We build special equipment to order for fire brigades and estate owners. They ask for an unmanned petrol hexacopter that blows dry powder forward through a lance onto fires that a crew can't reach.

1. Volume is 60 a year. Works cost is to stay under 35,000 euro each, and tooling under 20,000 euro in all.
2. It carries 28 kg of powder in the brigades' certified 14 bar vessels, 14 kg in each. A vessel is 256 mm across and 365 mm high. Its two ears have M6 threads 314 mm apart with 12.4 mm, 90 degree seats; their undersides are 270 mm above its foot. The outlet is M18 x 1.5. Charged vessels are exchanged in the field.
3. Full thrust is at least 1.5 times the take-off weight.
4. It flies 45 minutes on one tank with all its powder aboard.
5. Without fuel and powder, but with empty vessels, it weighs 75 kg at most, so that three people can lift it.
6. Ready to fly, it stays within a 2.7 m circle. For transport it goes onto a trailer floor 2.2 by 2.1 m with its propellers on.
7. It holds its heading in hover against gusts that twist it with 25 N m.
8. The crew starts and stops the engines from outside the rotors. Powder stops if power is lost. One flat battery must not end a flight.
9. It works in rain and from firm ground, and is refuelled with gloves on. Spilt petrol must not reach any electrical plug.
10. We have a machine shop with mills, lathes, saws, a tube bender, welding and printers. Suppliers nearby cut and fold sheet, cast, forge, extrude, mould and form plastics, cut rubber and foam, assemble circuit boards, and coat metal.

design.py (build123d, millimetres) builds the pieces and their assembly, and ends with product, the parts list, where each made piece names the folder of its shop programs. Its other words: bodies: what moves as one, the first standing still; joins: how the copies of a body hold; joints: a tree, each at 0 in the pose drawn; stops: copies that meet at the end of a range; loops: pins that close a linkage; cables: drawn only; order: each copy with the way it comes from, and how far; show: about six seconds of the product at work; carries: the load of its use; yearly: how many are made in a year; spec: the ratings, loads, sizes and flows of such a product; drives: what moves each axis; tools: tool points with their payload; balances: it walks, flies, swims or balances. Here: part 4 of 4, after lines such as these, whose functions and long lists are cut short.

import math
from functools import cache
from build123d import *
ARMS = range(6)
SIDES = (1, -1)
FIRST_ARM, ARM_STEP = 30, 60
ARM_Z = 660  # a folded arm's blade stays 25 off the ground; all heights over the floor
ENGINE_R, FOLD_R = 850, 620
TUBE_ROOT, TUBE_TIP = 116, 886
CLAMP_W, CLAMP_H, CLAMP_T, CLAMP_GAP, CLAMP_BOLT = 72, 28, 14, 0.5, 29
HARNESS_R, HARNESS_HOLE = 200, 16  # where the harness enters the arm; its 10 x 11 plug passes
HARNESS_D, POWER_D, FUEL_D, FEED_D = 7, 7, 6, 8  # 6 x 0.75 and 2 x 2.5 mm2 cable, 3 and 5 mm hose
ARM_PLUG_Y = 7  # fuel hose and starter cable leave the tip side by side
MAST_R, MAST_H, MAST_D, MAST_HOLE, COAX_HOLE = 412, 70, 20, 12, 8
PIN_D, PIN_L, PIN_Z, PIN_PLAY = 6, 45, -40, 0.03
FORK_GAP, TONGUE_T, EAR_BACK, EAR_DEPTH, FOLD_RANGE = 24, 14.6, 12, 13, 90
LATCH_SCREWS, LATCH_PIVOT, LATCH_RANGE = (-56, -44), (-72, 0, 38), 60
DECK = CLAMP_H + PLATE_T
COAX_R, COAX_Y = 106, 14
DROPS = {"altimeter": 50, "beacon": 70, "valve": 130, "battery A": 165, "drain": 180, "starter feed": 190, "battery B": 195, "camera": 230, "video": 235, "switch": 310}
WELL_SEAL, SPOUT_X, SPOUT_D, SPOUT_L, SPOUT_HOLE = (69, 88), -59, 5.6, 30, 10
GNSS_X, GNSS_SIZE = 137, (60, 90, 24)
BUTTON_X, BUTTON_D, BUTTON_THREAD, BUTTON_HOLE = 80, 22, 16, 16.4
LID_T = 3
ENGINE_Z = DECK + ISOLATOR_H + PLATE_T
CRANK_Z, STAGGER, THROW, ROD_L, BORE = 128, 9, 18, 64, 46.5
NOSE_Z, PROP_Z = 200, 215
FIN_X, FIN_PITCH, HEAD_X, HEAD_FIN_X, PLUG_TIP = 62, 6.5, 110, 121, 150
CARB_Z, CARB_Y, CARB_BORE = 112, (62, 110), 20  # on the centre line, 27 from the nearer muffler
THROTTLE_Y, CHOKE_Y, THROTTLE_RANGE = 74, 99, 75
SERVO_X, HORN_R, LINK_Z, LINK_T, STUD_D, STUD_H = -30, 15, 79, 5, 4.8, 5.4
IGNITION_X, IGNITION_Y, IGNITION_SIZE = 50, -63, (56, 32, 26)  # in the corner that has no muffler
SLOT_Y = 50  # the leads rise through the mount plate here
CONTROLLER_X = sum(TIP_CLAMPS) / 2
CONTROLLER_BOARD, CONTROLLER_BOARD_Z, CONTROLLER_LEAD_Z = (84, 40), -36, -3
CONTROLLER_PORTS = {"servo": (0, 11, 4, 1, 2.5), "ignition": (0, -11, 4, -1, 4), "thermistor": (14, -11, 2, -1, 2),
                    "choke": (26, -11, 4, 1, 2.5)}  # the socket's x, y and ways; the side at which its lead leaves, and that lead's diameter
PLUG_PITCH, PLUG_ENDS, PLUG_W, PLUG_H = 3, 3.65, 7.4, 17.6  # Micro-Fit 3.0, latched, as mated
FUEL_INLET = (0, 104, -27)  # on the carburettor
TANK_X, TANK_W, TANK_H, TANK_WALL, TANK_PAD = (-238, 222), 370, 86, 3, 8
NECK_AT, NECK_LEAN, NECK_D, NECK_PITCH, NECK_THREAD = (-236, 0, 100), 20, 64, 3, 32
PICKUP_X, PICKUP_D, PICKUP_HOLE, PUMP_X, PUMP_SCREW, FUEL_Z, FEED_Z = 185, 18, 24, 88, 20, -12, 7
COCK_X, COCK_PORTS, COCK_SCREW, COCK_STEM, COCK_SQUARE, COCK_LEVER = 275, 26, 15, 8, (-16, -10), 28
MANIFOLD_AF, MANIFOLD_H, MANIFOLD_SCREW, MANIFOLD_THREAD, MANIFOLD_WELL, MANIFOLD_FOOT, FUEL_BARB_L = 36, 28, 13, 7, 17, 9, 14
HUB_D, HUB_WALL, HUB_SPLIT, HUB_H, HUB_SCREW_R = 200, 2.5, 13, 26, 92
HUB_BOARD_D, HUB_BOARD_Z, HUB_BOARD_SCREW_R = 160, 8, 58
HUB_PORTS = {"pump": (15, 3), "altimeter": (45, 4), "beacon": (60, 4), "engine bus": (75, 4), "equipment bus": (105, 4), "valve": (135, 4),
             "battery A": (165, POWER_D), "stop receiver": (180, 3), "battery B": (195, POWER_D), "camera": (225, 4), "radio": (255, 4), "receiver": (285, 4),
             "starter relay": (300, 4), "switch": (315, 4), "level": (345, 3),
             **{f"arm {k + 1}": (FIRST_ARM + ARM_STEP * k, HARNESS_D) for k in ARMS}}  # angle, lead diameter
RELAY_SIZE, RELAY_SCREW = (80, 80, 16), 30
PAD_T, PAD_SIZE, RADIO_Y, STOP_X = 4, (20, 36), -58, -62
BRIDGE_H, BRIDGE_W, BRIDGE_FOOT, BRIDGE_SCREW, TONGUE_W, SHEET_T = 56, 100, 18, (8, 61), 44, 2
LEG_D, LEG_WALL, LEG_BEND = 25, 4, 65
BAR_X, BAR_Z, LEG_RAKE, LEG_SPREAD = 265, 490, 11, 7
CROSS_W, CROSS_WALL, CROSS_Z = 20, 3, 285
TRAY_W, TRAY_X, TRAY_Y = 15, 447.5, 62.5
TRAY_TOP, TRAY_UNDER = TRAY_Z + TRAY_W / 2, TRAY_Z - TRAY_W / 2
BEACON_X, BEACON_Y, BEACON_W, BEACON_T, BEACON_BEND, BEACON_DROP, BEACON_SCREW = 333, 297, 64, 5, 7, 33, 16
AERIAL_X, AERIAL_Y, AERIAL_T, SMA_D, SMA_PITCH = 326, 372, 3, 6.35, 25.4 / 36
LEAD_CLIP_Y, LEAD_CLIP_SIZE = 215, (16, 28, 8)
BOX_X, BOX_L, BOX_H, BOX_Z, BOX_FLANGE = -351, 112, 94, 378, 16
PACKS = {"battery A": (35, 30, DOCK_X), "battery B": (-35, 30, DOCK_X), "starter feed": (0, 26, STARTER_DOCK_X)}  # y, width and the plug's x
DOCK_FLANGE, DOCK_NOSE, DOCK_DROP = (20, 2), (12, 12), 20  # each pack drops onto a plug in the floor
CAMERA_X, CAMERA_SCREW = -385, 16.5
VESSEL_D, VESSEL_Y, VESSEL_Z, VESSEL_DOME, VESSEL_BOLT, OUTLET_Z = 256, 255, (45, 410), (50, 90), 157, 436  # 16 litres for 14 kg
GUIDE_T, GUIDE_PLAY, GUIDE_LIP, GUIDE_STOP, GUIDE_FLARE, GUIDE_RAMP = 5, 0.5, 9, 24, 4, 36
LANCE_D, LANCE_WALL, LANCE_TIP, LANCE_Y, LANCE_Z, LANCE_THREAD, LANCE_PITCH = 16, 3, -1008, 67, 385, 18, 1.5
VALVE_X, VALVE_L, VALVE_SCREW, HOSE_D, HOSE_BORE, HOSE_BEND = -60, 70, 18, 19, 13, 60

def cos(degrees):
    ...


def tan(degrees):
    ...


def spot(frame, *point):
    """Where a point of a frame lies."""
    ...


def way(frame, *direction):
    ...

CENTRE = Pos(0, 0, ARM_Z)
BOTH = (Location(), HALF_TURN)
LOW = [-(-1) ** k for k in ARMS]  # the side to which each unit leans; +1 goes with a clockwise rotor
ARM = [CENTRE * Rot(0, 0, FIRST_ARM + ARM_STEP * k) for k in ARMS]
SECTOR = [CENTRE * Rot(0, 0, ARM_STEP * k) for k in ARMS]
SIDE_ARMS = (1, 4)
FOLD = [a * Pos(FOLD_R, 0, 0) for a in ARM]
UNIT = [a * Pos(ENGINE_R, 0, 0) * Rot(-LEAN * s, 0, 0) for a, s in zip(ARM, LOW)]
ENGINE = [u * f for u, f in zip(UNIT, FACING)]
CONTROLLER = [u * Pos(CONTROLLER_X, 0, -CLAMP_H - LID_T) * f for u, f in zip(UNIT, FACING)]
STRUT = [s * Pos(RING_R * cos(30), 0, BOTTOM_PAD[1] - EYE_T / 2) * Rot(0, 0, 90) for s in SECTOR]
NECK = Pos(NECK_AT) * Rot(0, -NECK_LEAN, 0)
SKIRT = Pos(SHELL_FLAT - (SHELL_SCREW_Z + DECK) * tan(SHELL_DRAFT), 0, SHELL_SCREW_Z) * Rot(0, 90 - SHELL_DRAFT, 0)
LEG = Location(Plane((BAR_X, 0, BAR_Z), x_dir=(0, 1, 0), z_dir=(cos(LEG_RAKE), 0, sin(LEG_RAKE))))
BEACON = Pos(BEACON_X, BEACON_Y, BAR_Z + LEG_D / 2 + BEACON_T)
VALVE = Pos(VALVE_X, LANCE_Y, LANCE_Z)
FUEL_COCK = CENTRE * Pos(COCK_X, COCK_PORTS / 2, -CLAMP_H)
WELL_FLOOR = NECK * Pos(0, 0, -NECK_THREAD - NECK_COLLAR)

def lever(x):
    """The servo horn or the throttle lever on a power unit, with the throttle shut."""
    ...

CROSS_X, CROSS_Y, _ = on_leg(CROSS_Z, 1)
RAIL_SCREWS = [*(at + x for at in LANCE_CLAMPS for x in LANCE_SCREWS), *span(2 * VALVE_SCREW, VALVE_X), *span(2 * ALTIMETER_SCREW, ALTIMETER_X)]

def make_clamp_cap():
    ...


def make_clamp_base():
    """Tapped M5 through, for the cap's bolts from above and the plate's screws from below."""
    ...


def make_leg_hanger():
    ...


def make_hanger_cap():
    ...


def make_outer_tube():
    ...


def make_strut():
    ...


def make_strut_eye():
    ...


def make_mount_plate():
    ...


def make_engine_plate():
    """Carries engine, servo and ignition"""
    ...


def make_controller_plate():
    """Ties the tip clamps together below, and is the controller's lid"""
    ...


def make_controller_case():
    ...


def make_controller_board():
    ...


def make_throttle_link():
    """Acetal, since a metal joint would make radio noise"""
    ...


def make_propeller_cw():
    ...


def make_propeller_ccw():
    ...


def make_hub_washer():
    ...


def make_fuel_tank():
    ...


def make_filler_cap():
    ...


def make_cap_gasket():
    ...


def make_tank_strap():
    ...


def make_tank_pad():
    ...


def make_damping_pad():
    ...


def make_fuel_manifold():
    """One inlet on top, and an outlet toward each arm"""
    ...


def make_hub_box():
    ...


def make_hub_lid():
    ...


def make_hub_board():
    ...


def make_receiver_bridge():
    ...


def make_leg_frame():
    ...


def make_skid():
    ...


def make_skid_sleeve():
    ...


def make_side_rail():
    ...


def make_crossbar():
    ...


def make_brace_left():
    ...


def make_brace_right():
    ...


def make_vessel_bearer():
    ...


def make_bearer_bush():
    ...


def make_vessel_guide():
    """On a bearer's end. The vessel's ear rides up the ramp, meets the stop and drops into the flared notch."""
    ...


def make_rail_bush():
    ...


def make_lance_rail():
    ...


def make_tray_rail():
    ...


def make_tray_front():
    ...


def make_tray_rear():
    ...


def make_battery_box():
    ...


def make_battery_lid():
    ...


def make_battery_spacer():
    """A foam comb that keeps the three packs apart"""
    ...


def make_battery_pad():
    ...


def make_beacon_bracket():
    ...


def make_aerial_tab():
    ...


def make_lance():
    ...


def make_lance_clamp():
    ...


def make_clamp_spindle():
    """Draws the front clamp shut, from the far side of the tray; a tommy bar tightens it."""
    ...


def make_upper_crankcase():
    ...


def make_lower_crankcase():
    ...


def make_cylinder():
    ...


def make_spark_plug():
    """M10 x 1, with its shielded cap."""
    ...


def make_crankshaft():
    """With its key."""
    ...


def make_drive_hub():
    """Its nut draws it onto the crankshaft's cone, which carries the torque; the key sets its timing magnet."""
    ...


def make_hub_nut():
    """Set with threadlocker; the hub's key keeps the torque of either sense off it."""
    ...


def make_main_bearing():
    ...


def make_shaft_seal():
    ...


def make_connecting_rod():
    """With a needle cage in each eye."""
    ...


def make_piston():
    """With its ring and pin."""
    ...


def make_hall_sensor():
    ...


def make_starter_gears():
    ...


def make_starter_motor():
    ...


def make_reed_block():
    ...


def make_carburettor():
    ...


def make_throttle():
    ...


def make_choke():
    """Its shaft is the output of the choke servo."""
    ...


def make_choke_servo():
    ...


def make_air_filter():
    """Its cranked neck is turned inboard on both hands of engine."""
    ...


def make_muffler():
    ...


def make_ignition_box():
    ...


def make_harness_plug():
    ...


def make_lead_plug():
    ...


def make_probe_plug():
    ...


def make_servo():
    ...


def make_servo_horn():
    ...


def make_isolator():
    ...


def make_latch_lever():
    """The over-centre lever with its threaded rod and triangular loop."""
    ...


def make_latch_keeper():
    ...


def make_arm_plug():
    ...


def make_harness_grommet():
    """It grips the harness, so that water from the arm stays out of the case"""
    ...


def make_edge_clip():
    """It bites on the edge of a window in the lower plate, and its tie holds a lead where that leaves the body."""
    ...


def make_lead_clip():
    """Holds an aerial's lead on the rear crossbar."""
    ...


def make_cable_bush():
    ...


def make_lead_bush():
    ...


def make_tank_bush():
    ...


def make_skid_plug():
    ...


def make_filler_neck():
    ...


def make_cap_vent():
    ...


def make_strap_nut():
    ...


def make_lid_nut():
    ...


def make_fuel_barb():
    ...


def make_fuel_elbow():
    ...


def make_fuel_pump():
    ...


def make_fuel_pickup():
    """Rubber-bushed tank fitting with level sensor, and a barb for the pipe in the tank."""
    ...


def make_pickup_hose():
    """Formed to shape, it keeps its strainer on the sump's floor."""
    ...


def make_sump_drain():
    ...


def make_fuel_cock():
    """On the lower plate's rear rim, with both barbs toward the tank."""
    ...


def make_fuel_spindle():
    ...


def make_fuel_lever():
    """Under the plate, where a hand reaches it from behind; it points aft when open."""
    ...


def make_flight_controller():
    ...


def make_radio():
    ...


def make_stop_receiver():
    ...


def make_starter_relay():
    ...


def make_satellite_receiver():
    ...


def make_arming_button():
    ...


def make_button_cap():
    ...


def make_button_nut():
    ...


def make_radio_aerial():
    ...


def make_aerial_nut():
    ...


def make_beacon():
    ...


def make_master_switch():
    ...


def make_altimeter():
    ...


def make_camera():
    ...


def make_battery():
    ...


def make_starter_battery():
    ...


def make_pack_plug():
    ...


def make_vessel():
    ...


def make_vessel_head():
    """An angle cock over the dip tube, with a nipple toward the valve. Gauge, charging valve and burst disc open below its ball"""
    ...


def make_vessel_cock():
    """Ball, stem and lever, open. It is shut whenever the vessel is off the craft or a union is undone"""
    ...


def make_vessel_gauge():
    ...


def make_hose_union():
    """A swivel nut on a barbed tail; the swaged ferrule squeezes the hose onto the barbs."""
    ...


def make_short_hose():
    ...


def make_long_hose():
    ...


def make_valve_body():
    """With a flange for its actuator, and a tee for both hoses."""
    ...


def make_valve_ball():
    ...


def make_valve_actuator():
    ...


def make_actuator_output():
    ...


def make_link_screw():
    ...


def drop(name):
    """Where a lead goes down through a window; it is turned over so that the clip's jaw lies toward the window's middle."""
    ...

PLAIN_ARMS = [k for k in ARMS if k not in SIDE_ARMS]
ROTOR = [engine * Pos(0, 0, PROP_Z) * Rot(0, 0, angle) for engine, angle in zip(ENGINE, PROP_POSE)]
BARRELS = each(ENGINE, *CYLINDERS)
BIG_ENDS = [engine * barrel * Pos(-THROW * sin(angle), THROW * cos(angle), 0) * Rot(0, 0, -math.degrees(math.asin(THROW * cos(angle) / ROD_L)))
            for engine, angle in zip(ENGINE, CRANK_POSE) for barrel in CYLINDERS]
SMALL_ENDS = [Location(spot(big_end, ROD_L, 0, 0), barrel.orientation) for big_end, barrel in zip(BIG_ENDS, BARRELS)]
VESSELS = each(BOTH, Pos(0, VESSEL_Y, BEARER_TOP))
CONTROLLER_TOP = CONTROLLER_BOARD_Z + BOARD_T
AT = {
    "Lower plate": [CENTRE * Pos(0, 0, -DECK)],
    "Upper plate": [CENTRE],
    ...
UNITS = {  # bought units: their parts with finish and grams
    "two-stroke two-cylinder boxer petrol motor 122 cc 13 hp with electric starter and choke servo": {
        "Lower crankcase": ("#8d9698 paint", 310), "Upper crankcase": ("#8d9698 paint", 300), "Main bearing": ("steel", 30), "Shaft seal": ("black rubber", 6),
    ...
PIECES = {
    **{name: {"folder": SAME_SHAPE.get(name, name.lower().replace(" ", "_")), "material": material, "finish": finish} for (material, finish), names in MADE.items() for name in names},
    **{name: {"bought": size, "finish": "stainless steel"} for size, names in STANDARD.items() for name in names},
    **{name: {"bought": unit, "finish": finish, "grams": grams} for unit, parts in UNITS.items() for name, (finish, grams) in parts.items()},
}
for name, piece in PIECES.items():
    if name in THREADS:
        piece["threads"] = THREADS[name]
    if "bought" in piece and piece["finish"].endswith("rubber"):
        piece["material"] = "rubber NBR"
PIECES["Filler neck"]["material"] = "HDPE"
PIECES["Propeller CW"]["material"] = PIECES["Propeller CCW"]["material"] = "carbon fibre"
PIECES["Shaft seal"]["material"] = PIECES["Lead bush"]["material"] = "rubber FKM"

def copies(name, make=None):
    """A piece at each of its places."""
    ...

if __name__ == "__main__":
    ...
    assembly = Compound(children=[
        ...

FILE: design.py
        *copies("Latch lever", make_latch_lever),  # Latch lever
        *copies("Latch screw"),  # Latch screw
        *copies("Latch keeper", make_latch_keeper),  # Latch keeper
        *copies("Keeper screw"),  # Keeper screw
        *copies("Outer tube", make_outer_tube),  # Outer tube
        *copies("Spigot screw"),  # Spigot screw
        *copies("Arm plug", make_arm_plug),  # Arm plug
        *copies("Strut", make_strut),  # Strut
        *copies("Strut eye", make_strut_eye),  # Strut eye
        *copies("Strut screw"),  # Strut screw
        *copies("Tip clamp base", make_clamp_base),  # Tip clamp base
        *copies("Tip clamp cap", make_clamp_cap),  # Tip clamp cap
        *copies("Tip dowel"),  # Tip dowel
        *copies("Tip bolt"),  # Tip bolt
        *copies("Tip screw"),  # Tip screw
        *copies("Mount plate", make_mount_plate),  # Mount plate
        *copies("Controller plate", make_controller_plate),  # Controller plate
        *copies("Harness grommet", make_harness_grommet),  # Harness grommet
        *copies("Controller case", make_controller_case),  # Controller case
        *copies("Controller board", make_controller_board),  # Controller board
        *copies("Harness plug", make_harness_plug),  # Harness plug
        *copies("Lead plug", make_lead_plug),  # Lead plug
        *copies("Probe plug", make_probe_plug),  # Probe plug
        *copies("Controller board screw"),  # Controller board screw
        *copies("Controller case screw"),  # Controller case screw
        *copies("Isolator", make_isolator),  # Isolator
        *copies("Isolator foot screw"),  # Isolator foot screw
        *copies("Isolator head screw"),  # Isolator head screw
        *copies("Engine plate", make_engine_plate),  # Engine plate
        *copies("Lead bush", make_lead_bush),  # Lead bush
        *copies("Engine bolt"),  # Engine bolt
        *copies("Lower crankcase", make_lower_crankcase),  # Lower crankcase
        *copies("Upper crankcase", make_upper_crankcase),  # Upper crankcase
        *copies("Main bearing", make_main_bearing),  # Main bearing
        *copies("Shaft seal", make_shaft_seal),  # Shaft seal
        *copies("Crankshaft", make_crankshaft),  # Crankshaft
        *copies("Drive hub", make_drive_hub),  # Drive hub
        *copies("Hub nut", make_hub_nut),  # Hub nut
        *copies("Hall sensor", make_hall_sensor),  # Hall sensor
        *copies("Starter gears", make_starter_gears),  # Starter gears
        *copies("Starter motor", make_starter_motor),  # Starter motor
        *copies("Cylinder", make_cylinder),  # Cylinder

        *copies("Spark plug", make_spark_plug),  # Spark plug
        *copies("Connecting rod", make_connecting_rod),  # Connecting rod
        *copies("Piston", make_piston),  # Piston
        *copies("Muffler", make_muffler),  # Muffler
        *copies("Muffler screw"),  # Muffler screw
        *copies("Reed block", make_reed_block),  # Reed block
        *copies("Carburettor", make_carburettor),  # Carburettor
        *copies("Throttle", make_throttle),  # Throttle
        *copies("Choke", make_choke),  # Choke
        *copies("Choke servo", make_choke_servo),  # Choke servo
        *copies("Air filter", make_air_filter),  # Air filter
        *copies("Ignition box", make_ignition_box),  # Ignition box
        *copies("Ignition screw"),  # Ignition screw
        *copies("Servo", make_servo),  # Servo
        *copies("Servo horn", make_servo_horn),  # Servo horn
        *copies("Servo screw"),  # Servo screw
        *copies("Throttle link", make_throttle_link),  # Throttle link
        *copies("Link screw", make_link_screw),  # Link screw
        *copies("Propeller CW", make_propeller_cw),  # Propeller CW
        *copies("Propeller CCW", make_propeller_ccw),  # Propeller CCW
        *copies("Hub washer", make_hub_washer),  # Hub washer
        *copies("Propeller bolt"),  # Propeller bolt
        *copies("Fuel tank", make_fuel_tank),  # Fuel tank
        *copies("Filler neck", make_filler_neck),  # Filler neck
        *copies("Cap gasket", make_cap_gasket),  # Cap gasket
        *copies("Filler cap", make_filler_cap),  # Filler cap
        *copies("Cap vent", make_cap_vent),  # Cap vent
        *copies("Tank pad", make_tank_pad),  # Tank pad
        *copies("Tank strap", make_tank_strap),  # Tank strap
        *copies("Strap bolt"),  # Strap bolt
        *copies("Strap nut", make_strap_nut),  # Strap nut
        *copies("Tank bush", make_tank_bush),  # Tank bush
        *copies("Fuel pickup", make_fuel_pickup),  # Fuel pickup
        *copies("Pickup hose", make_pickup_hose),  # Pickup hose
        *copies("Sump drain", make_sump_drain),  # Sump drain
        *copies("Fuel cock", make_fuel_cock),  # Fuel cock
        *copies("Fuel spindle", make_fuel_spindle),  # Fuel spindle
        *copies("Fuel lever", make_fuel_lever),  # Fuel lever
        *copies("Lever screw", make_link_screw),  # Lever screw
        *copies("Fuel pump", make_fuel_pump),  # Fuel pump
        *copies("Fuel manifold", make_fuel_manifold),  # Fuel manifold
        *copies("Fuel elbow", make_fuel_elbow),  # Fuel elbow
        *copies("Fuel barb", make_fuel_barb),  # Fuel barb
        *copies("Pump screw"),  # Pump screw
        *copies("Coax bush", make_cable_bush),  # Coax bush
        *copies("Edge clip", make_edge_clip),  # Edge clip
        *copies("Hub box", make_hub_box),  # Hub box
        *copies("Starter relay", make_starter_relay),  # Starter relay
        *copies("Relay screw"),  # Relay screw
        *copies("Hub board", make_hub_board),  # Hub board
        *copies("Hub board screw"),  # Hub board screw
        *copies("Hub lid", make_hub_lid),  # Hub lid
        *copies("Hub lid screw"),  # Hub lid screw
        *copies("Damping pad", make_damping_pad),  # Damping pad
        *copies("Flight controller", make_flight_controller),  # Flight controller
        *copies("Radio", make_radio),  # Radio
        *copies("Stop receiver", make_stop_receiver),  # Stop receiver
        *copies("Receiver bridge", make_receiver_bridge),  # Receiver bridge
        *copies("Bridge screw"),  # Bridge screw
        *copies("Satellite receiver", make_satellite_receiver),  # Satellite receiver
        *copies("Receiver screw"),  # Receiver screw
        *copies("Arming button", make_arming_button),  # Arming button
        *copies("Button cap", make_button_cap),  # Button cap
        *copies("Button nut", make_button_nut),  # Button nut
        *copies("Leg hanger", make_leg_hanger),  # Leg hanger
        *copies("Hanger screw"),  # Hanger screw
        *copies("Hanger cap", make_hanger_cap),  # Hanger cap
        *copies("Hanger cap screw"),  # Hanger cap screw
        *copies("Leg frame", make_leg_frame),  # Leg frame
        *copies("Skid", make_skid),  # Skid
        *copies("Skid sleeve", make_skid_sleeve),  # Skid sleeve
        *copies("Skid plug", make_skid_plug),  # Skid plug
        *copies("Side rail", make_side_rail),  # Side rail
        *copies("Crossbar", make_crossbar),  # Crossbar
        *copies("Brace left", make_brace_left),  # Brace left
        *copies("Brace right", make_brace_right),  # Brace right
        *copies("Vessel bearer", make_vessel_bearer),  # Vessel bearer
        *copies("Lance rail", make_lance_rail),  # Lance rail
        *copies("Tray rail", make_tray_rail),  # Tray rail
        *copies("Tray front", make_tray_front),  # Tray front
        *copies("Tray rear", make_tray_rear),  # Tray rear
        *copies("Bearer bush", make_bearer_bush),  # Bearer bush
        *copies("Vessel guide", make_vessel_guide),  # Vessel guide
        *copies("Rail bush", make_rail_bush),  # Rail bush
        *copies("Rail screw"),  # Rail screw
        *copies("Master switch", make_master_switch),  # Master switch
        *copies("Altimeter", make_altimeter),  # Altimeter
        *copies("Battery box", make_battery_box),  # Battery box
        *copies("Lid nut", make_lid_nut),  # Lid nut
        *copies("Battery spacer", make_battery_spacer),  # Battery spacer
        *copies("Battery", make_battery),  # Battery
        *copies("Starter battery", make_starter_battery),  # Starter battery
        *copies("Pack plug", make_pack_plug),  # Pack plug
        *copies("Plug nut", make_button_nut),  # Plug nut
        *copies("Battery pad", make_battery_pad),  # Battery pad
        *copies("Battery lid", make_battery_lid),  # Battery lid
        *copies("Battery lid screw"),  # Battery lid screw
        *copies("Camera", make_camera),  # Camera
        *copies("Camera screw"),  # Camera screw
        *copies("Beacon bracket", make_beacon_bracket),  # Beacon bracket
        *copies("Beacon", make_beacon),  # Beacon
        *copies("Beacon bush", make_cable_bush),  # Beacon bush
        *copies("Beacon screw"),  # Beacon screw
        *copies("Aerial tab", make_aerial_tab),  # Aerial tab
        *copies("Radio aerial", make_radio_aerial),  # Radio aerial
        *copies("Aerial nut", make_aerial_nut),  # Aerial nut
        *copies("Lead clip", make_lead_clip),  # Lead clip
        *copies("Vessel", make_vessel),  # Vessel
        *copies("Vessel head", make_vessel_head),  # Vessel head
        *copies("Vessel cock", make_vessel_cock),  # Vessel cock
        *copies("Vessel gauge", make_vessel_gauge),  # Vessel gauge
        *copies("Vessel bolt"),  # Vessel bolt
        *copies("Hose union", make_hose_union),  # Hose union
        *copies("Short hose", make_short_hose),  # Short hose
        *copies("Long hose", make_long_hose),  # Long hose
        *copies("Valve body", make_valve_body),  # Valve body
        *copies("Valve ball", make_valve_ball),  # Valve ball
        *copies("Valve actuator", make_valve_actuator),  # Valve actuator
        *copies("Actuator output", make_actuator_output),  # Actuator output
        *copies("Valve screw"),  # Valve screw
        *copies("Lance", make_lance),  # Lance
        *copies("Lance clamp", make_lance_clamp),  # Lance clamp
        *copies("Clamp spindle", make_clamp_spindle),  # Clamp spindle
        *copies("Pinch screw"),  # Pinch screw
    ])


# ================================================================ Bodies and joints
def every(*names):
    return [f"{name}-{n + 1}" for name in names for n in range(len(AT[name]))]


def of(k, *names):
    """The copies of these pieces that belong to arm k."""
    return [copy for name in names for count in [len(AT[name]) // len(ARMS)] for copy in every(name)[k * count:(k + 1) * count]]


def one(k, name):
    return of(k, name)[0]


def inner_tube(k):
    return f"Side tube-{SIDE_ARMS.index(k) + 1}" if k in SIDE_ARMS else f"Inner tube-{PLAIN_ARMS.index(k) + 1}"


def propeller(k):
    return f"Propeller {'CW' if LOW[k] > 0 else 'CCW'}-{k // 2 + 1}"


def axis_of(frame, axis=(0, 0, 1)):
    return {"at": frame.position, "axis": way(frame, *axis)}


def joint(name, on, moves, frame, axis=(0, 0, 1), kind="hinge", **more):
    return {"name": name, "type": kind, "on": on, "moves": moves, **axis_of(frame, axis), **more}


ENGINE_PARTS = list(next(iter(UNITS.values())))
BOARD_PLUGS = ["Harness plug", "Lead plug", "Probe plug"]
ON_ARM = ["Hinge spigot", "Latch keeper", "Keeper screw", "Outer tube", "Spigot screw", "Arm plug", "Tip clamp base", "Tip clamp cap", "Tip dowel", "Tip bolt", "Tip screw", "Mount plate",
          "Controller plate", "Harness grommet", "Controller case", "Controller board", *BOARD_PLUGS, "Controller board screw", "Controller case screw", "Isolator",
          "Isolator foot screw", "Isolator head screw", "Engine plate", "Lead bush", "Engine bolt", "Lower crankcase", "Upper crankcase", "Main bearing", "Shaft seal",
          "Hall sensor", "Starter gears", "Starter motor", "Cylinder", "Spark plug", "Muffler", "Muffler screw", "Reed block", "Carburettor", "Choke servo", "Air filter", "Ignition box",
          "Ignition screw", "Servo", "Servo screw"]
bodies = {"frame": ["Lower plate-1"], "valve ball": every("Valve ball", "Actuator output"), "filler cap": every("Filler cap", "Cap gasket", "Cap vent"),
          "fuel lever": every("Fuel spindle", "Fuel lever", "Lever screw")}
joints = [
    joint("valve", "frame", "valve ball", VALVE, range=[0, 90]),
    joint("cap", "frame", "filler cap", CENTRE * NECK, kind="screw", pitch=NECK_PITCH, range=[0, 3000], comes_out=True),
    joint("fuel cock", "frame", "fuel lever", FUEL_COCK, range=[0, 90], holds_by=every("Fuel cock", "Fuel spindle")),
]
drives = [{"joint": "valve", "by": every("Valve actuator", "Actuator output"), "rated": 2, "peak": 4, "speed": 90}]
loops, stops = [], []
for n, at in enumerate(AT["Vessel cock"], 1):
    pair = [f"Vessel cock-{n}", f"Vessel head-{n}"]
    bodies[f"vessel lever {n}"] = pair[:1]
    joints.append(joint(f"vessel cock {n}", "frame", f"vessel lever {n}", at, range=[0, 90], holds_by=pair))
    stops += [{"joint": f"vessel cock {n}", "at": end, "between": pair} for end in (0, 90)]
LOCKED = {f"fold {k + 1}": 0 for k in ARMS}
for k in ARMS:
    n = k + 1
    arm = f"arm {n}"
    bodies |= {
        arm: of(k, *ON_ARM),
        f"latch lever {n}": of(k, "Latch lever"),
        f"propeller {n}": [*of(k, "Crankshaft", "Drive hub", "Hub nut", "Hub washer", "Propeller bolt"), propeller(k)],
        f"horn {n}": [one(k, "Servo horn"), of(k, "Link screw")[0]],
        f"link {n}": of(k, "Throttle link"),
        f"butterfly {n}": [one(k, "Throttle"), of(k, "Link screw")[1]],
        f"choke flap {n}": of(k, "Choke"),
    }
    joints += [
        joint(f"latch {n}", "frame", f"latch lever {n}", FOLD[k] * Pos(LATCH_PIVOT), (0, -1, 0), range=[0, LATCH_RANGE], holds_by=of(k, "Latch base", "Latch lever")),
        # The latch locks the arm spread; the friction washer holds it everywhere else.
        joint(f"fold {n}", "frame", arm, FOLD[k] * Pos(0, 0, PIN_Z), (0, 1, 0), range=[0, FOLD_RANGE], after={f"latch {n}": LATCH_RANGE}, holds_by=of(k, "Latch lever", "Latch keeper")),
        joint(f"rotor {n}", arm, f"propeller {n}", ROTOR[k], after=LOCKED),
        joint(f"throttle {n}", arm, f"horn {n}", ENGINE[k] * lever(SERVO_X), range=[0, THROTTLE_RANGE], after=LOCKED),
        joint(f"link pin {n}", f"horn {n}", f"link {n}", ENGINE[k] * lever(SERVO_X) * Pos(0, HORN_R, 0)),
        joint(f"butterfly shaft {n}", arm, f"butterfly {n}", ENGINE[k] * lever(0)),
        joint(f"choke {n}", arm, f"choke flap {n}", AT["Choke"][k], (0, 0, -1), range=[0, THROTTLE_RANGE], after=LOCKED),
    ]
    loops.append({"between": [f"link {n}", f"butterfly {n}"], **axis_of(ENGINE[k] * lever(0) * Pos(0, HORN_R, 0))})
    for c in (2 * k + 1, 2 * k + 2):
        big_end, small_end = BIG_ENDS[c - 1], SMALL_ENDS[c - 1]
        bodies |= {f"rod {c}": [f"Connecting rod-{c}"], f"piston {c}": [f"Piston-{c}"]}
        joints += [
            joint(f"crankpin {c}", f"propeller {n}", f"rod {c}", big_end),
            joint(f"stroke {c}", arm, f"piston {c}", small_end, (1, 0, 0), "slide"),
        ]
        loops.append({"between": [f"rod {c}", f"piston {c}"], **axis_of(small_end)})
    stops += [{"joint": f"fold {n}", "at": end, "between": of(k, "Hinge spigot", "Hinge sleeve")} for end in (0, FOLD_RANGE)]
    drives += [
        {"joint": f"rotor {n}", "by": of(k, "Upper crankcase", "Crankshaft"), "rated": 11, "peak": 13, "speed": 7200 * 6},
        {"joint": f"throttle {n}", "by": of(k, "Servo", "Servo horn"), "rated": 1, "peak": 2, "speed": 750},
        {"joint": f"choke {n}", "by": of(k, "Choke servo", "Choke"), "rated": 0.2, "peak": 0.4, "speed": 500},
    ]

# ================================================================ Joins
# Every screw in metal gets threadlocker, but for those of the shell, the battery lid, the vessels and the propellers, which have a nylon patch.
WELDS = [
    *((leg, other) for leg in every("Leg frame") for other in every("Skid", "Side rail", "Lance rail", "Tray rail")),
    *((f"{a}-{n}", f"{b}-{n}") for n in (1, 2) for a in ("Leg frame", "Crossbar") for b in ("Crossbar", "Brace left", "Brace right") if a != b),
    *((f"Crossbar-{n // 2 + 1}", bearer) for n, bearer in enumerate(every("Vessel bearer"))),
    *zip(every("Vessel bearer"), every("Vessel guide")),
    *((rail, other) for rail in every("Lance rail", "Tray rail") for other in every("Tray front", "Tray rear", "Battery box")),
    *(("Crossbar-1", tab) for tab in every("Aerial tab")),
    ("Leg frame-1", "Beacon bracket-1"),
]
joins = [
    *([a, b, "weld"] for a, b in WELDS),
    *([copy, f"Skid-{n // 2 + 1}", how] for name, how in (("Skid sleeve", "glue"), ("Skid plug", "press")) for n, copy in enumerate(every(name))),
    *([copy, f"Leg frame-{n // 2 + 1}", "clamp"] for n, copy in enumerate(every("Hanger cap"))),
    *([*pair, "glue"] for pair in zip(every("Bearer bush"), every("Vessel bearer"))),
    *([bush, "Lance rail-1" if n < len(RAIL_SCREWS) else "Tray rear-1", "glue"] for n, bush in enumerate(every("Rail bush"))),
    *([copy, "Lower plate-1", "glue"] for copy in every("Tank pad")),
    *([copy, "Hub lid-1", "glue"] for copy in every("Damping pad")),
    *([copy, every("Flight controller", "Radio", "Stop receiver")[n // 2], "glue"] for n, copy in enumerate(every("Damping pad"))),
    *([f"Antenna mast-{n}", f"{other}-{n}", "glue"] for n in (1, 2) for other in ("Side tube", "Heading antenna")),
    *([*pair, "crimp"] for pair in zip(2 * every("Short hose", "Long hose"), every("Hose union"))),
    *([copy, "Lance-1", "clamp"] for copy in every("Lance clamp")),
    *([copy, "Upper plate-1", "press"] for copy in every("Coax bush")),
    ["Beacon bush-1", "Beacon bracket-1", "press"],
    *([copy, "Lower plate-1", "clamp"] for copy in every("Edge clip")),
    ["Filler neck-1", "Fuel tank-1", "weld"],  # spin welded
    *([copy, "Fuel tank-1", "press"] for copy in every("Tank bush")),
    ["Fuel pickup-1", "Tank bush-1", "press"],
    ["Sump drain-1", "Tank bush-2", "press"],
    ["Well seal-1", "Filler well-1", "glue"],
    ["Rain seal-1", "Shell-1", "glue"],
    *([copy, "Crossbar-1", "glue"] for copy in every("Lead clip")),
    ["Pickup hose-1", "Fuel pickup-1", "press"],
    ["Battery pad-1", "Battery lid-1", "glue"],
    *([copy, "Battery box-1", "press"] for copy in every("Lid nut")),
    ["Battery spacer-1", "Battery box-1", "glue"],
    ["Cap gasket-1", "Filler cap-1", "press"],  # it springs into the run-out behind the thread
]
for k in ARMS:
    joins += [
        [inner_tube(k), one(k, "Hinge sleeve"), "glue"],
        [inner_tube(k), one(k, "Arm collar"), "glue"],
        [*of(k, "Outer tube", "Hinge spigot"), "glue"],
        [*of(k, "Lead bush", "Engine plate"), "press"],
        [*of(k, "Arm plug", "Outer tube"), "press"],
        [one(k, "Root dowel"), one(k, "Root clamp base"), "press"],
        [one(k, "Tip dowel"), of(k, "Tip clamp base")[1], "press"],
        *([eye, one(k, "Strut"), "glue"] for eye in of(k, "Strut eye")),
        *([plug, one(k, "Controller board"), "solder"] for plug in of(k, *BOARD_PLUGS)),
    ]

# ================================================================ Order of assembly
ABOVE, BELOW, OUTSIDE, INSIDE, LEFT, RIGHT = (0, 0, 1), (0, 0, -1), (1, 0, 0), (-1, 0, 0), (0, 1, 0), (0, -1, 0)


def put(what, side=ABOVE, travel=100, frame=Location()):
    return {"put": [what] if isinstance(what, str) else what, "from": way(frame, *side), "travel": travel}


def group(name, steps, *how):
    """Built aside, then put in as one."""
    return [{"group": name, "steps": steps}, put(f"@{name}", *how)]


def gear_steps():
    steps = []
    for n, turn in enumerate(BOTH, 1):
        steps += [
            put(f"Leg frame-{n}", OUTSIDE, 100, turn),
            put(f"Crossbar-{n}", RIGHT, 400, turn * LEG),
            put([f"Brace left-{n}"], RIGHT, 40, turn),
            put([f"Brace right-{n}"], LEFT, 40, turn),
        ]
    steps.insert(4, put(every("Side rail"), INSIDE))
    return steps + [
        put(every("Skid"), BELOW),
        put(every("Vessel bearer", "Aerial tab"), ABOVE, 40),
        put(every("Vessel guide"), ABOVE, 60),
        put(every("Lance rail", "Tray rail"), BELOW, 40),
        put(every("Tray front", "Tray rear", "Battery box", "Beacon bracket")),
        put(every("Bearer bush")),
        put(every("Rail bush"), BELOW, 40),
    ]


def equipment_steps():
    return [
        *({"put": [copy], "along": f"Skid-{n // 2 + 1}"} for n, copy in enumerate(every("Skid sleeve"))),
        *(put(copy, OUTSIDE, 30, at) for copy, at in zip(every("Skid plug"), AT["Skid plug"])),
        *(put(every(*names), BELOW) for names in (["Valve actuator", "Actuator output"], ["Valve body", "Valve ball"], ["Valve screw"])),
        put(every("Lance clamp", "Altimeter", "Master switch", "Camera"), BELOW, 40),
        put(every("Rail screw", "Camera screw")),
        put("Lance-1", INSIDE, 400),
        put(every("Clamp spindle", "Pinch screw"), RIGHT, 40),
        put("Beacon-1", OUTSIDE),
        put(every("Beacon screw", "Beacon bush"), INSIDE, 20),
        put(every("Radio aerial", "Lead clip"), ABOVE, 140),
        put(every("Aerial nut"), BELOW, 135),
        put(every("Pack plug"), ABOVE, 130),
        put(every("Plug nut"), BELOW, 40),
        put(every("Lid nut"), BELOW, 8),
        put("Battery spacer-1"),
        put(every("Battery", "Starter battery")),
        *group("battery lid", [put("Battery lid-1"), put("Battery pad-1", BELOW)]),
        put(every("Battery lid screw")),
    ]


def arm_steps(k):
    a = ARM[k]
    mast = [put(f"{name}-{SIDE_ARMS.index(k) + 1}") for name in ("Antenna mast", "Heading antenna")] if k in SIDE_ARMS else []
    return group(f"arm {k + 1}", [
        put(inner_tube(k)),
        put(of(k, "Tube grommet"), ABOVE, 10),
        put(of(k, "Arm collar"), OUTSIDE, 300, a),
        *mast,
        put(of(k, "Hinge sleeve"), OUTSIDE, 100, a),
        put(of(k, "Hinge spigot"), OUTSIDE, 50, a),
        put(of(k, "Friction washer", "Disc springs"), BELOW, 30, a),
        put(of(k, "Thrust bush"), LEFT, 20, a),
        put(of(k, "Hinge pin"), LEFT, 60, a),
        put(of(k, "Hinge nut"), RIGHT, 20, a),
        put(of(k, "Outer tube"), OUTSIDE, 100, a),
        put(of(k, "Spigot screw"), BELOW),
        put(of(k, "Arm plug"), OUTSIDE, 20, a),
        put(of(k, "Latch keeper")),
        put(of(k, "Keeper screw")),
        put(of(k, "Latch base", "Latch lever")),
        put(of(k, "Latch screw")),
    ])


def frame_steps():
    clips = dict(zip(DROPS, every("Edge clip")))
    return [
        put("Lower plate-1"),
        *(put(copy, INSIDE, 12, drop(name)) for name, copy in clips.items() if name != "drain"),
        put(every("Leg hanger", "Tank pad"), BELOW),
        put(every("Hanger screw", "Fuel manifold")),
        *(put(copy, ABOVE, 20, at) for copy, at in zip(every("Fuel barb"), AT["Fuel barb"])),
        put(every("Fuel elbow", "Fuel pump")),
        put(every("Fuel cock", "Fuel spindle")),
        put(every("Pump screw"), BELOW),
        put("Fuel lever-1", BELOW),
        put("Lever screw-1", BELOW),
        put(every("Root clamp base", "Strap nut")),
        put(every("Root screw"), BELOW),
        put(every("Root dowel")),
        *(step for k in ARMS for step in arm_steps(k)),
        put(every("Root clamp cap")),
        put("Upper plate-1"),
        put(every("Root bolt")),
        put(every("Coax bush"), ABOVE, 10),
        {"group": "tank", "steps": [put("Fuel tank-1"), put("Filler neck-1", ABOVE, 20, NECK), put("Tank bush-1"), put("Tank bush-2", BELOW), put("Sump drain-1", BELOW)]},
        {"put": ["@tank"], "path": [(0, 0, -40), (14, 0, 0), (0, 0, -220)]},
        put(every("Tank strap"), BELOW, 150),
        put(every("Strap bolt"), BELOW),
        {"put": [clips["drain"]], "path": [(10, 0, 0), (0, 0, 12), (-120, 0, 0)]},  # the neck has passed its place
        put("Fuel pickup-1", ABOVE, 200),
        {"put": ["Pickup hose-1"], "in_place": "threaded"},  # it is on its barb already, and is fed through the bush ahead of the fitting
    ]


def power_steps(k):
    u, n = UNIT[k], k + 1
    return [
        *group(f"strut {n}", [put(of(k, "Strut")), *(put(eye, side, 40, STRUT[k]) for eye, side in zip(of(k, "Strut eye"), (INSIDE, OUTSIDE)))], BELOW, 40),
        put(of(k, "Strut screw"), BELOW, 40),
        put(of(k, "Tip clamp base"), BELOW, 60, u),
        put(of(k, "Tip dowel"), BELOW, 20, u),
        put(of(k, "Tip clamp cap"), ABOVE, 60, u),
        put(of(k, "Mount plate"), ABOVE, 60, u),
        put(of(k, "Tip bolt"), ABOVE, 100, u),
        *group(f"power unit {n}", [
            put(of(k, "Engine plate")),
            put(of(k, "Isolator", "Lead bush"), BELOW, 40, u),
            put(of(k, "Servo", "Servo horn"), ABOVE, 60, u),
            put(of(k, "Isolator head screw", "Servo screw"), ABOVE, 30, u),
            put(of(k, "Ignition box"), ABOVE, 60, u),
            put(of(k, "Ignition screw"), BELOW, 40, u),
            put(of(k, "Throttle link"), ABOVE, 20, u),
            put(of(k, "Link screw")[:1], ABOVE, 20, u),
            put(of(k, *ENGINE_PARTS), ABOVE, 100, u),
            put([*of(k, "Engine bolt"), of(k, "Link screw")[1]], BELOW, 60, u),
            *({"put": [f"Muffler-{c + 1}"], "path": [way(BARRELS[c], 0, 12, 0), way(BARRELS[c], 150, 0, 0)]} for c in (2 * k, 2 * k + 1)),
            *(put(every("Muffler screw")[2 * c:2 * c + 2], LEFT, 100, BARRELS[c]) for c in (2 * k, 2 * k + 1)),
        ], ABOVE, 100, u),
        put(of(k, "Isolator foot screw"), BELOW, 100, u),
        put(of(k, "Controller plate"), BELOW, 60, u),
        put(of(k, "Tip screw", "Harness grommet"), BELOW, 30, u),
        *group(f"controller {n}", [
            put(of(k, "Controller case")),
            *group(f"controller board {n}", [put(of(k, "Controller board")), put(of(k, *BOARD_PLUGS), ABOVE, 20, u)], ABOVE, 60, u),
            put(of(k, "Controller board screw"), ABOVE, 60, u),
        ], BELOW, 60, u),
        put(of(k, "Controller case screw"), BELOW, 40, u),
    ]


order = [
    *gear_steps(),
    *equipment_steps(),
    *group("airframe", frame_steps()),
    put(every("Hanger cap"), BELOW, 40),
    put(every("Hanger cap screw"), BELOW, 40),
    *(step for k in ARMS for step in power_steps(k)),
    *group("hub box", [put("Starter relay-1"), put("Hub box-1"), put(every("Relay screw"))]),
    *(put(every(*names)) for names in (["Hub board"], ["Hub board screw"], ["Hub lid"], ["Hub lid screw", "Damping pad"], ["Flight controller", "Radio", "Stop receiver"])),
    *group("receiver", [put("Receiver bridge-1"), put("Satellite receiver-1"), put(every("Arming button", "Button cap")), put(every("Receiver screw", "Button nut"), BELOW)]),
    put(every("Bridge screw")),
    *({"put": [f"{name}-{n}" for name in ("Vessel", "Vessel head", "Vessel cock", "Vessel gauge")], "path": [(0, 0, GUIDE_LIP + 1), way(turn, 0, 400, 0)]} for n, turn in enumerate(BOTH, 1)),
    put(every("Vessel bolt"), BELOW),
    *(put(copy, ABOVE, 15, at) for copy, at in zip(every("Hose union"), AT["Hose union"])),
    {"put": every("Short hose", "Long hose"), "in_place": "threaded"},  # the hoses come crimped to their unions, and bend into place
    *group("filler well", [put("Filler well-1"), put("Well seal-1")], ABOVE, 80, NECK),
    put(every("Well screw")),
    *group("shell", [put("Shell-1"), put("Rain seal-1", BELOW, 150)], ABOVE, 200),
    *(put(of(k, "Shell screw"), ABOVE, 30, SECTOR[k] * SKIRT) for k in ARMS),
    *group("cap", [put("Filler cap-1"), put("Cap gasket-1", BELOW, 40, NECK), put("Cap vent-1", ABOVE, 20, NECK)], ABOVE, 60, NECK),
    *(put(what, ABOVE, 60, UNIT[k]) for k in ARMS for what in (propeller(k), of(k, "Hub washer"), of(k, "Propeller bolt"))),
]


# ================================================================ Cables and fuel hoses
# Supply, 7.4 V: packs A and B, each by its own plug, 2.5 mm2 lead and ideal diode; either flies the craft alone. 13 A in flight, 28 A with all servos stalled.
#   Their 28 Ah last 130 minutes, one pack alone 65, a tank 60 to 100; so a flight ends after 60 at the latest. The flight controller reads both packs and the drive rail; it warns when the first pack runs low and lands when the second does too.
#   MOSFETs on the hub board switch both rails, so the packs are plugged dead. The master switch and the stop receiver close a contact to cut a rail:
#   a broken lead stops no engine in flight.
# Control rail, 3 A, cut at "off": flight controller (two leads), radio, stop receiver, GNSS receiver, altimeter, camera, level sensor, beacon, engine controllers.
# Drive rail, 10 A, cut at "off", at "stop" and by the crew's radio stop button, from outside the rotors: ignitions, servos, pump, valve and starter relay.
#   Without it the pump's valve and the powder valve spring shut.
# Starter rail, 14.8 V: its own pack, by the starter relay to one starter at a time; 45 A for 3 s, 2.5 mm2 through each arm. The engines are started by radio.
# Each arm: one six-core harness (drive pair, control pair, CAN pair; 0.75 mm2) from its fused hub port to its controller board.
#   Throttle servo, 2 A at stall, and choke servo, 0.6 A, each with its own position sensor: a PWM output and a lead each.
#   Ignition, 1 A: the controller's opto-switched output, off until armed, by the ignition lead, which also brings back the speed pulse.
#   Hall sensor: to the ignition box by the Hall lead. Spark plugs: two shielded leads from that box. Head thermistor: the controller's ADC.
# Valve motor, 0.8 A, and feed pump, 0.7 A: a MOSFET each on the hub board, switched by the flight controller.
# Two CAN buses, one for the engines and one for the equipment, at 500 kbit/s, which bears stubs of 6 m and 39 m in all; the longest is 1.2 m.
# Video: a coaxial lead from the camera to the radio. Arming button: the flight controller's safety input.
# Four antennas: coaxial leads to the receiver and the radio, with 4 mm MMCX plugs that pass the 8 mm holes.
def lead(d, *runs, finish="black rubber"):
    """A cable through runs of (body, frame, corners), with every corner bent to a little over three diameters."""
    corners = [(body, spot(frame, *p)) for body, frame, points in runs for p in points]
    ways = [(b - a).normalized() for (_, a), (_, b) in zip(corners, corners[1:])]
    through = [[*corners[0], ways[0]]]
    for (body, p), before, after in zip(corners[1:], ways, ways[1:]):
        reach = max(3.2 * d * tan(before.get_angle(after) / 2), 1)
        through += [[body, p - before * reach, before], [body, p + after * reach, after]]
    return {"d": d, "finish": finish, "through": [*through, [*corners[-1], ways[-1]]]}


def from_hub(port, radial, *runs):
    """A lead that leaves its hub port through points of radius and height."""
    angle, d = HUB_PORTS[port]
    return lead(d, ("frame", CENTRE * Rot(0, 0, angle), [(r, 0, z) for r, z in [(HUB_BOARD_D / 2 - 2, PORT_Z), *radial]]), *runs)


def body_run(*points):
    return "frame", CENTRE, points


def gear_run(*points):
    return "frame", Location(), points


def drop_run(name, *heights):
    """Through a lead's window, at heights over the floor."""
    x, y, _ = drop(name).position
    return gear_run(*((x, y, z) for z in heights))


def to_gear(port, height, *runs):
    """A lead from its hub port down to the landing gear."""
    return from_hub(port, [(RISER_R, PORT_Z)], drop_run(port, ARM_Z + PORT_Z, height), *runs)


def pack_run(name):
    """Between the tank and the front legs, down to a pack's plug."""
    (y, _, x), z = PACKS[name], BOX_Z - DOCK_DROP
    return gear_run((PACK_LEAD_X, y, BAR_Z + LEG_D), (PACK_LEAD_X, y, z), (BOX_X + x + BUTTON_THREAD / 2 - 1, y, z))


PORT_Z, UNIT_Z = DECK + HUB_SPLIT, DECK + HUB_H + PAD_T + 10
RECEIVER_X, RECEIVER_Z, FUEL = GNSS_X - GNSS_SIZE[0] / 2, DECK + BRIDGE_H + 5, "#d8c22a rubber"
RISER_R, RELAY_Z, UNDER_DECK, PACK_LEAD_X = 116, 20, ARM_Z - 60, TANK_X[0] - 8
RAIL_LEAD_Z, ALTIMETER_LEAD_Z, VALVE_LEAD_Z, CAMERA_LEAD_Z, VIDEO_Z = TRAY_UNDER - 4, TRAY_UNDER - 12, TRAY_UNDER - 25, BOX_Z - 18, BOX_Z - 24
cables = [
    *(to_gear(f"battery {pack}", UNDER_DECK, pack_run(f"battery {pack}")) for pack in "AB"),
    lead(POWER_D, body_run((-RELAY_SIZE[0] / 2, -10, RELAY_Z), (-140, -10, RELAY_Z), (-180, -45, RELAY_Z)), drop_run("starter feed", ARM_Z + RELAY_Z, UNDER_DECK), pack_run("starter feed")),
    from_hub("starter relay", [(150, PORT_Z), (150, RELAY_Z - 1), (RELAY_SIZE[1] / 2 / cos(30), RELAY_Z - 1)]),
    to_gear("switch", RAIL_LEAD_Z, gear_run((165, -TRAY_Y, RAIL_LEAD_Z), (TRAY_X, -TRAY_Y, RAIL_LEAD_Z), (TRAY_X, -22.5, RAIL_LEAD_Z))),
    to_gear("altimeter", ALTIMETER_LEAD_Z, gear_run((165, TRAY_Y + 30, ALTIMETER_LEAD_Z))),
    to_gear("valve", VALVE_LEAD_Z, gear_run((-165, LANCE_Y, VALVE_LEAD_Z), (VALVE_X - 28, LANCE_Y, VALVE_LEAD_Z))),
    to_gear("camera", CAMERA_LEAD_Z, gear_run(*((x, -CAMERA_SCREW, CAMERA_LEAD_Z) for x in (-225, CAMERA_X + 15)))),
    lead(3, body_run((-33, RADIO_Y, UNIT_Z), (-60, RADIO_Y, UNIT_Z)), drop_run("video", ARM_Z + UNIT_Z - 12, VIDEO_Z), gear_run(*((x, -CAMERA_SCREW, VIDEO_Z) for x in (-225, CAMERA_X + 15)))),
    to_gear("beacon", BAR_Z + 30, ("frame", BEACON, [(-235, 8, -BEACON_DROP), (-70, 8, -BEACON_DROP), (-40, 0, -BEACON_DROP), (0, 0, -BEACON_DROP)])),
    from_hub("pump", [(RISER_R, PORT_Z)], body_run((148, -12, PORT_Z), (148, -12, -20), (PUMP_X + 28, -12, -20))),
    from_hub("level", [(RISER_R, PORT_Z)], body_run((PICKUP_X, -36, PORT_Z), (PICKUP_X, -36, -24), (PICKUP_X, -16, -24))),
    *(from_hub(port, [(RISER_R, PORT_Z), (RISER_R, UNIT_Z), (r, UNIT_Z)]) for port, r in (("engine bus", 24), ("equipment bus", 24), ("radio", 80), ("stop receiver", 81))),
    from_hub("receiver", [(RISER_R, PORT_Z), (RISER_R, UNIT_Z + 8)], body_run((60, -30, RECEIVER_Z), (RECEIVER_X, -30, RECEIVER_Z))),
    lead(3, body_run((BUTTON_X - BUTTON_THREAD / 2, 0, UNIT_Z), (36, 0, UNIT_Z))),
    lead(FEED_D, body_run((PICKUP_X + 20, 0, FUEL_Z), (COCK_X - 23, 0, FUEL_Z)), finish=FUEL),
    lead(FEED_D, body_run((COCK_X - 23, COCK_PORTS, FUEL_Z), (PICKUP_X + 10, COCK_PORTS, FUEL_Z), (PUMP_X + 56, 0, FEED_Z), (PUMP_X + 38, 0, FEED_Z)), finish=FUEL),
    lead(FEED_D, body_run((PUMP_X - 38, 0, FEED_Z), (18, 0, FEED_Z)), finish=FUEL),
    # The well's drain ends under the front crossbar, below and beside every plug.
    lead(FEED_D, ("frame", CENTRE * WELL_FLOOR, [(SPOUT_X, 0, -SPOUT_L), (SPOUT_X, 0, -SPOUT_L - 6)]), drop_run("drain", ARM_Z - 18, UNDER_DECK),
         gear_run(*(((CROSS_W + FEED_D) / 2 - CROSS_X, -110, z) for z in (BAR_Z + 50, CROSS_Z - CROSS_W))), finish=FUEL),
]
for s, k in zip(SIDES, SIDE_ARMS):
    y, beside, over, under = RADIO_Y + 4 * s - 12, CROSS_X - 13, CROSS_Z + (CROSS_W + LEAD_CLIP_SIZE[2]) / 2, CROSS_Z - CROSS_W / 2 - 3
    cables += [
        lead(2.5, ("frame", ARM[k], [(MAST_R, 0, MAST_H - 8), (MAST_R, 0, 8), (MAST_R, COAX_Y, 0), (COAX_R, COAX_Y, 0), (COAX_R, COAX_Y, UNIT_Z + 12)]),
             body_run((40, s * 20, RECEIVER_Z), (RECEIVER_X, s * 20, RECEIVER_Z))),
        lead(2.5, body_run((33, y, UNIT_Z), (240, y, UNIT_Z)),
             gear_run((240, y, UNDER_DECK), (236, y - 14, TRAY_TOP + 40), (236, y - 14, TRAY_UNDER - 30), (CROSS_X, y - 14, over), (CROSS_X, s * (LEAD_CLIP_Y + 13), over),
                      (beside - 1, s * (LEAD_CLIP_Y + 21), over), (beside, s * (LEAD_CLIP_Y + 29), CROSS_Z), (beside, s * (AERIAL_Y - 40), CROSS_Z), (beside, s * AERIAL_Y, under),
                      (AERIAL_X - 3, s * AERIAL_Y, under))),
    ]

for k in ARMS:
    arm, low = f"arm {k + 1}", LOW[k]
    case_z, plug_top, beyond = CONTROLLER_LEAD_Z - CLAMP_H - LID_T, CONTROLLER_TOP + PLUG_H, TUBE_TIP - ENGINE_R + 26
    _, inlet_y, inlet_z = FUEL_INLET
    relay_r, starter_y, aside = RELAY_SIZE[0] / 2 / cos(FIRST_ARM * (k not in SIDE_ARMS)), -SLOT_Y - 2, low * ARM_PLUG_Y

    def unit_run(*points):
        return arm, UNIT[k], [(x, low * y, z) for x, y, z in points]

    def engine_run(*points):
        return arm, ENGINE[k], points

    def over_fold(y):
        """A wave in the inner tube, which stores 50 mm; the fold takes 45."""
        wave = (12, -20, 22, -22, 22, -20, 12, -8)
        return ("frame", ARM[k], [(HARNESS_R + 50 * n, y, z) for n, z in enumerate(wave, 1)]), (arm, FOLD[k], [(40, y, -8)])

    def from_controller(port, reach, *points):
        x, y, _, side, d = CONTROLLER_PORTS[port]
        return lead(d, (arm, CONTROLLER[k], [(x, y, plug_top), (x, y, CONTROLLER_LEAD_Z), (x, side * reach, CONTROLLER_LEAD_Z)]), engine_run(*points))

    cables += [
        from_hub(arm, [(HARNESS_R - 18, PORT_Z), (HARNESS_R + 12, 6)], *over_fold(0), unit_run((CONTROLLER_X - 60, 0, 2), (CONTROLLER_X, 0, 2)), (arm, CONTROLLER[k], [(0, 0, plug_top)])),
        lead(FUEL_D, ("frame", ARM[k], [(MANIFOLD_AF / 2 + FUEL_BARB_L, 0, FUEL_Z), (60, 0, FUEL_Z), (100, aside, FUEL_Z)]), *over_fold(aside),
             unit_run((-80, ARM_PLUG_Y, 0), (beyond, ARM_PLUG_Y, 0), (beyond, inlet_y, 0), (0, inlet_y, 0), (0, inlet_y, CARB_Z + inlet_z))),
        lead(POWER_D, ("frame", ARM[k], [(relay_r, 0, RELAY_Z), (60, 0, RELAY_Z), (100, -aside, 0)]), *over_fold(-aside),
             unit_run((-80, -ARM_PLUG_Y, 0), (beyond, -ARM_PLUG_Y, 0), (beyond, starter_y, 0), (0, starter_y, 0), (0, starter_y, ENGINE_Z))),
        from_controller("servo", 50, (SERVO_X, THROTTLE_Y, case_z), (SERVO_X, THROTTLE_Y, ENGINE_Z - 25)),
        from_controller("choke", 90, (-52, 90, case_z), (-52, CHOKE_Y, CARB_Z + 30), (-24, CHOKE_Y, CARB_Z + 30)),
        from_controller("ignition", 52, *((IGNITION_X, IGNITION_Y - 6, z) for z in (case_z, ENGINE_Z))),
        from_controller("thermistor", 42, (84, -42, -10), (102, -24, 50), (102, -24, CRANK_Z + STAGGER - 34)),
        lead(2.5, engine_run((7, -26, NOSE_Z - 6), (30, -44, NOSE_Z - 6), (30, IGNITION_Y, CRANK_Z), (30, IGNITION_Y, ENGINE_Z + IGNITION_SIZE[2]))),
        *(lead(5, engine_run(*((IGNITION_X + s * 3.5, IGNITION_Y + 3, z) for z in (ENGINE_Z, 42)), (s * 88, IGNITION_Y + 3, 42), (s * 88, 0, 55), (s * (PLUG_TIP - 12), 0, 70),
                             (s * (PLUG_TIP - 12), 0, CRANK_Z + s * STAGGER - 6.5))) for s in SIDES),
    ]


# ================================================================ The product
def all_arms(name, value):
    return {f"{name} {k + 1}": value for k in ARMS}


def rotors(turns):
    return {f"rotor {k + 1}": -LOW[k] * 360 * turns for k in ARMS}


product = {
    "name": "Six-engine petrol hexacopter with powder lance",
    "yearly": 60,
    "pieces": PIECES,
    "bodies": bodies,
    "joins": joins,
    "joints": joints,
    "stops": stops,
    "loops": loops,
    "drives": drives,
    "tools": [{"on": copy, "at": at.position, "payload_kg": 14} for copy, at in zip(every("Vessel"), VESSELS)],
    "carries": [{"on": every("Vessel"), "newtons": 275}, {"on": ["Fuel tank-1"], "newtons": 110}],
    "balances": True,
    "cables": cables,
    "order": order,
    "show": [
        {"move": all_arms("latch", LATCH_RANGE), "seconds": 0.4},
        {"move": all_arms("fold", FOLD_RANGE), "seconds": 1},
        {"move": LOCKED, "seconds": 1},
        {"move": all_arms("latch", 0) | all_arms("choke", THROTTLE_RANGE), "seconds": 0.4},
        {"move": LOCKED | rotors(0.5) | all_arms("choke", 0) | all_arms("throttle", 20), "seconds": 1},
        {"move": LOCKED | rotors(3) | all_arms("throttle", THROTTLE_RANGE) | {"valve": 90}, "seconds": 3, "steady": True},
    ],
    # A rotor gives about 310 N at 7200 rpm and 11.4 N m, and hovers the full craft at about 5600 rpm.
    # Mass: an estimate, 53 kg for the empty craft and 9 kg for the empty vessels, valve and lance
    "spec": {
        "grams": 62000,
        "volts": 7.4,
        "flows": [{"of": "nitrogen with dry powder", "bar": 14, "in": (0, VESSEL_Y, VESSEL_Z[0] + 20), "out": (LANCE_TIP + 2, LANCE_Y, LANCE_Z),
                   "open": {"valve": 90}, "shut": shut, "bore": 9} for shut in ({"valve": 0}, {"valve": 90, "vessel cock 1": 90})],
        "loads": [{"in": "Vessel-1", "bar": 14}, {"in": "Lance-1", "bar": 14}, {"on": "Engine plate-1", "newtons": 310, "way": way(UNIT[0], 0, 0, 1)}],
    },
}
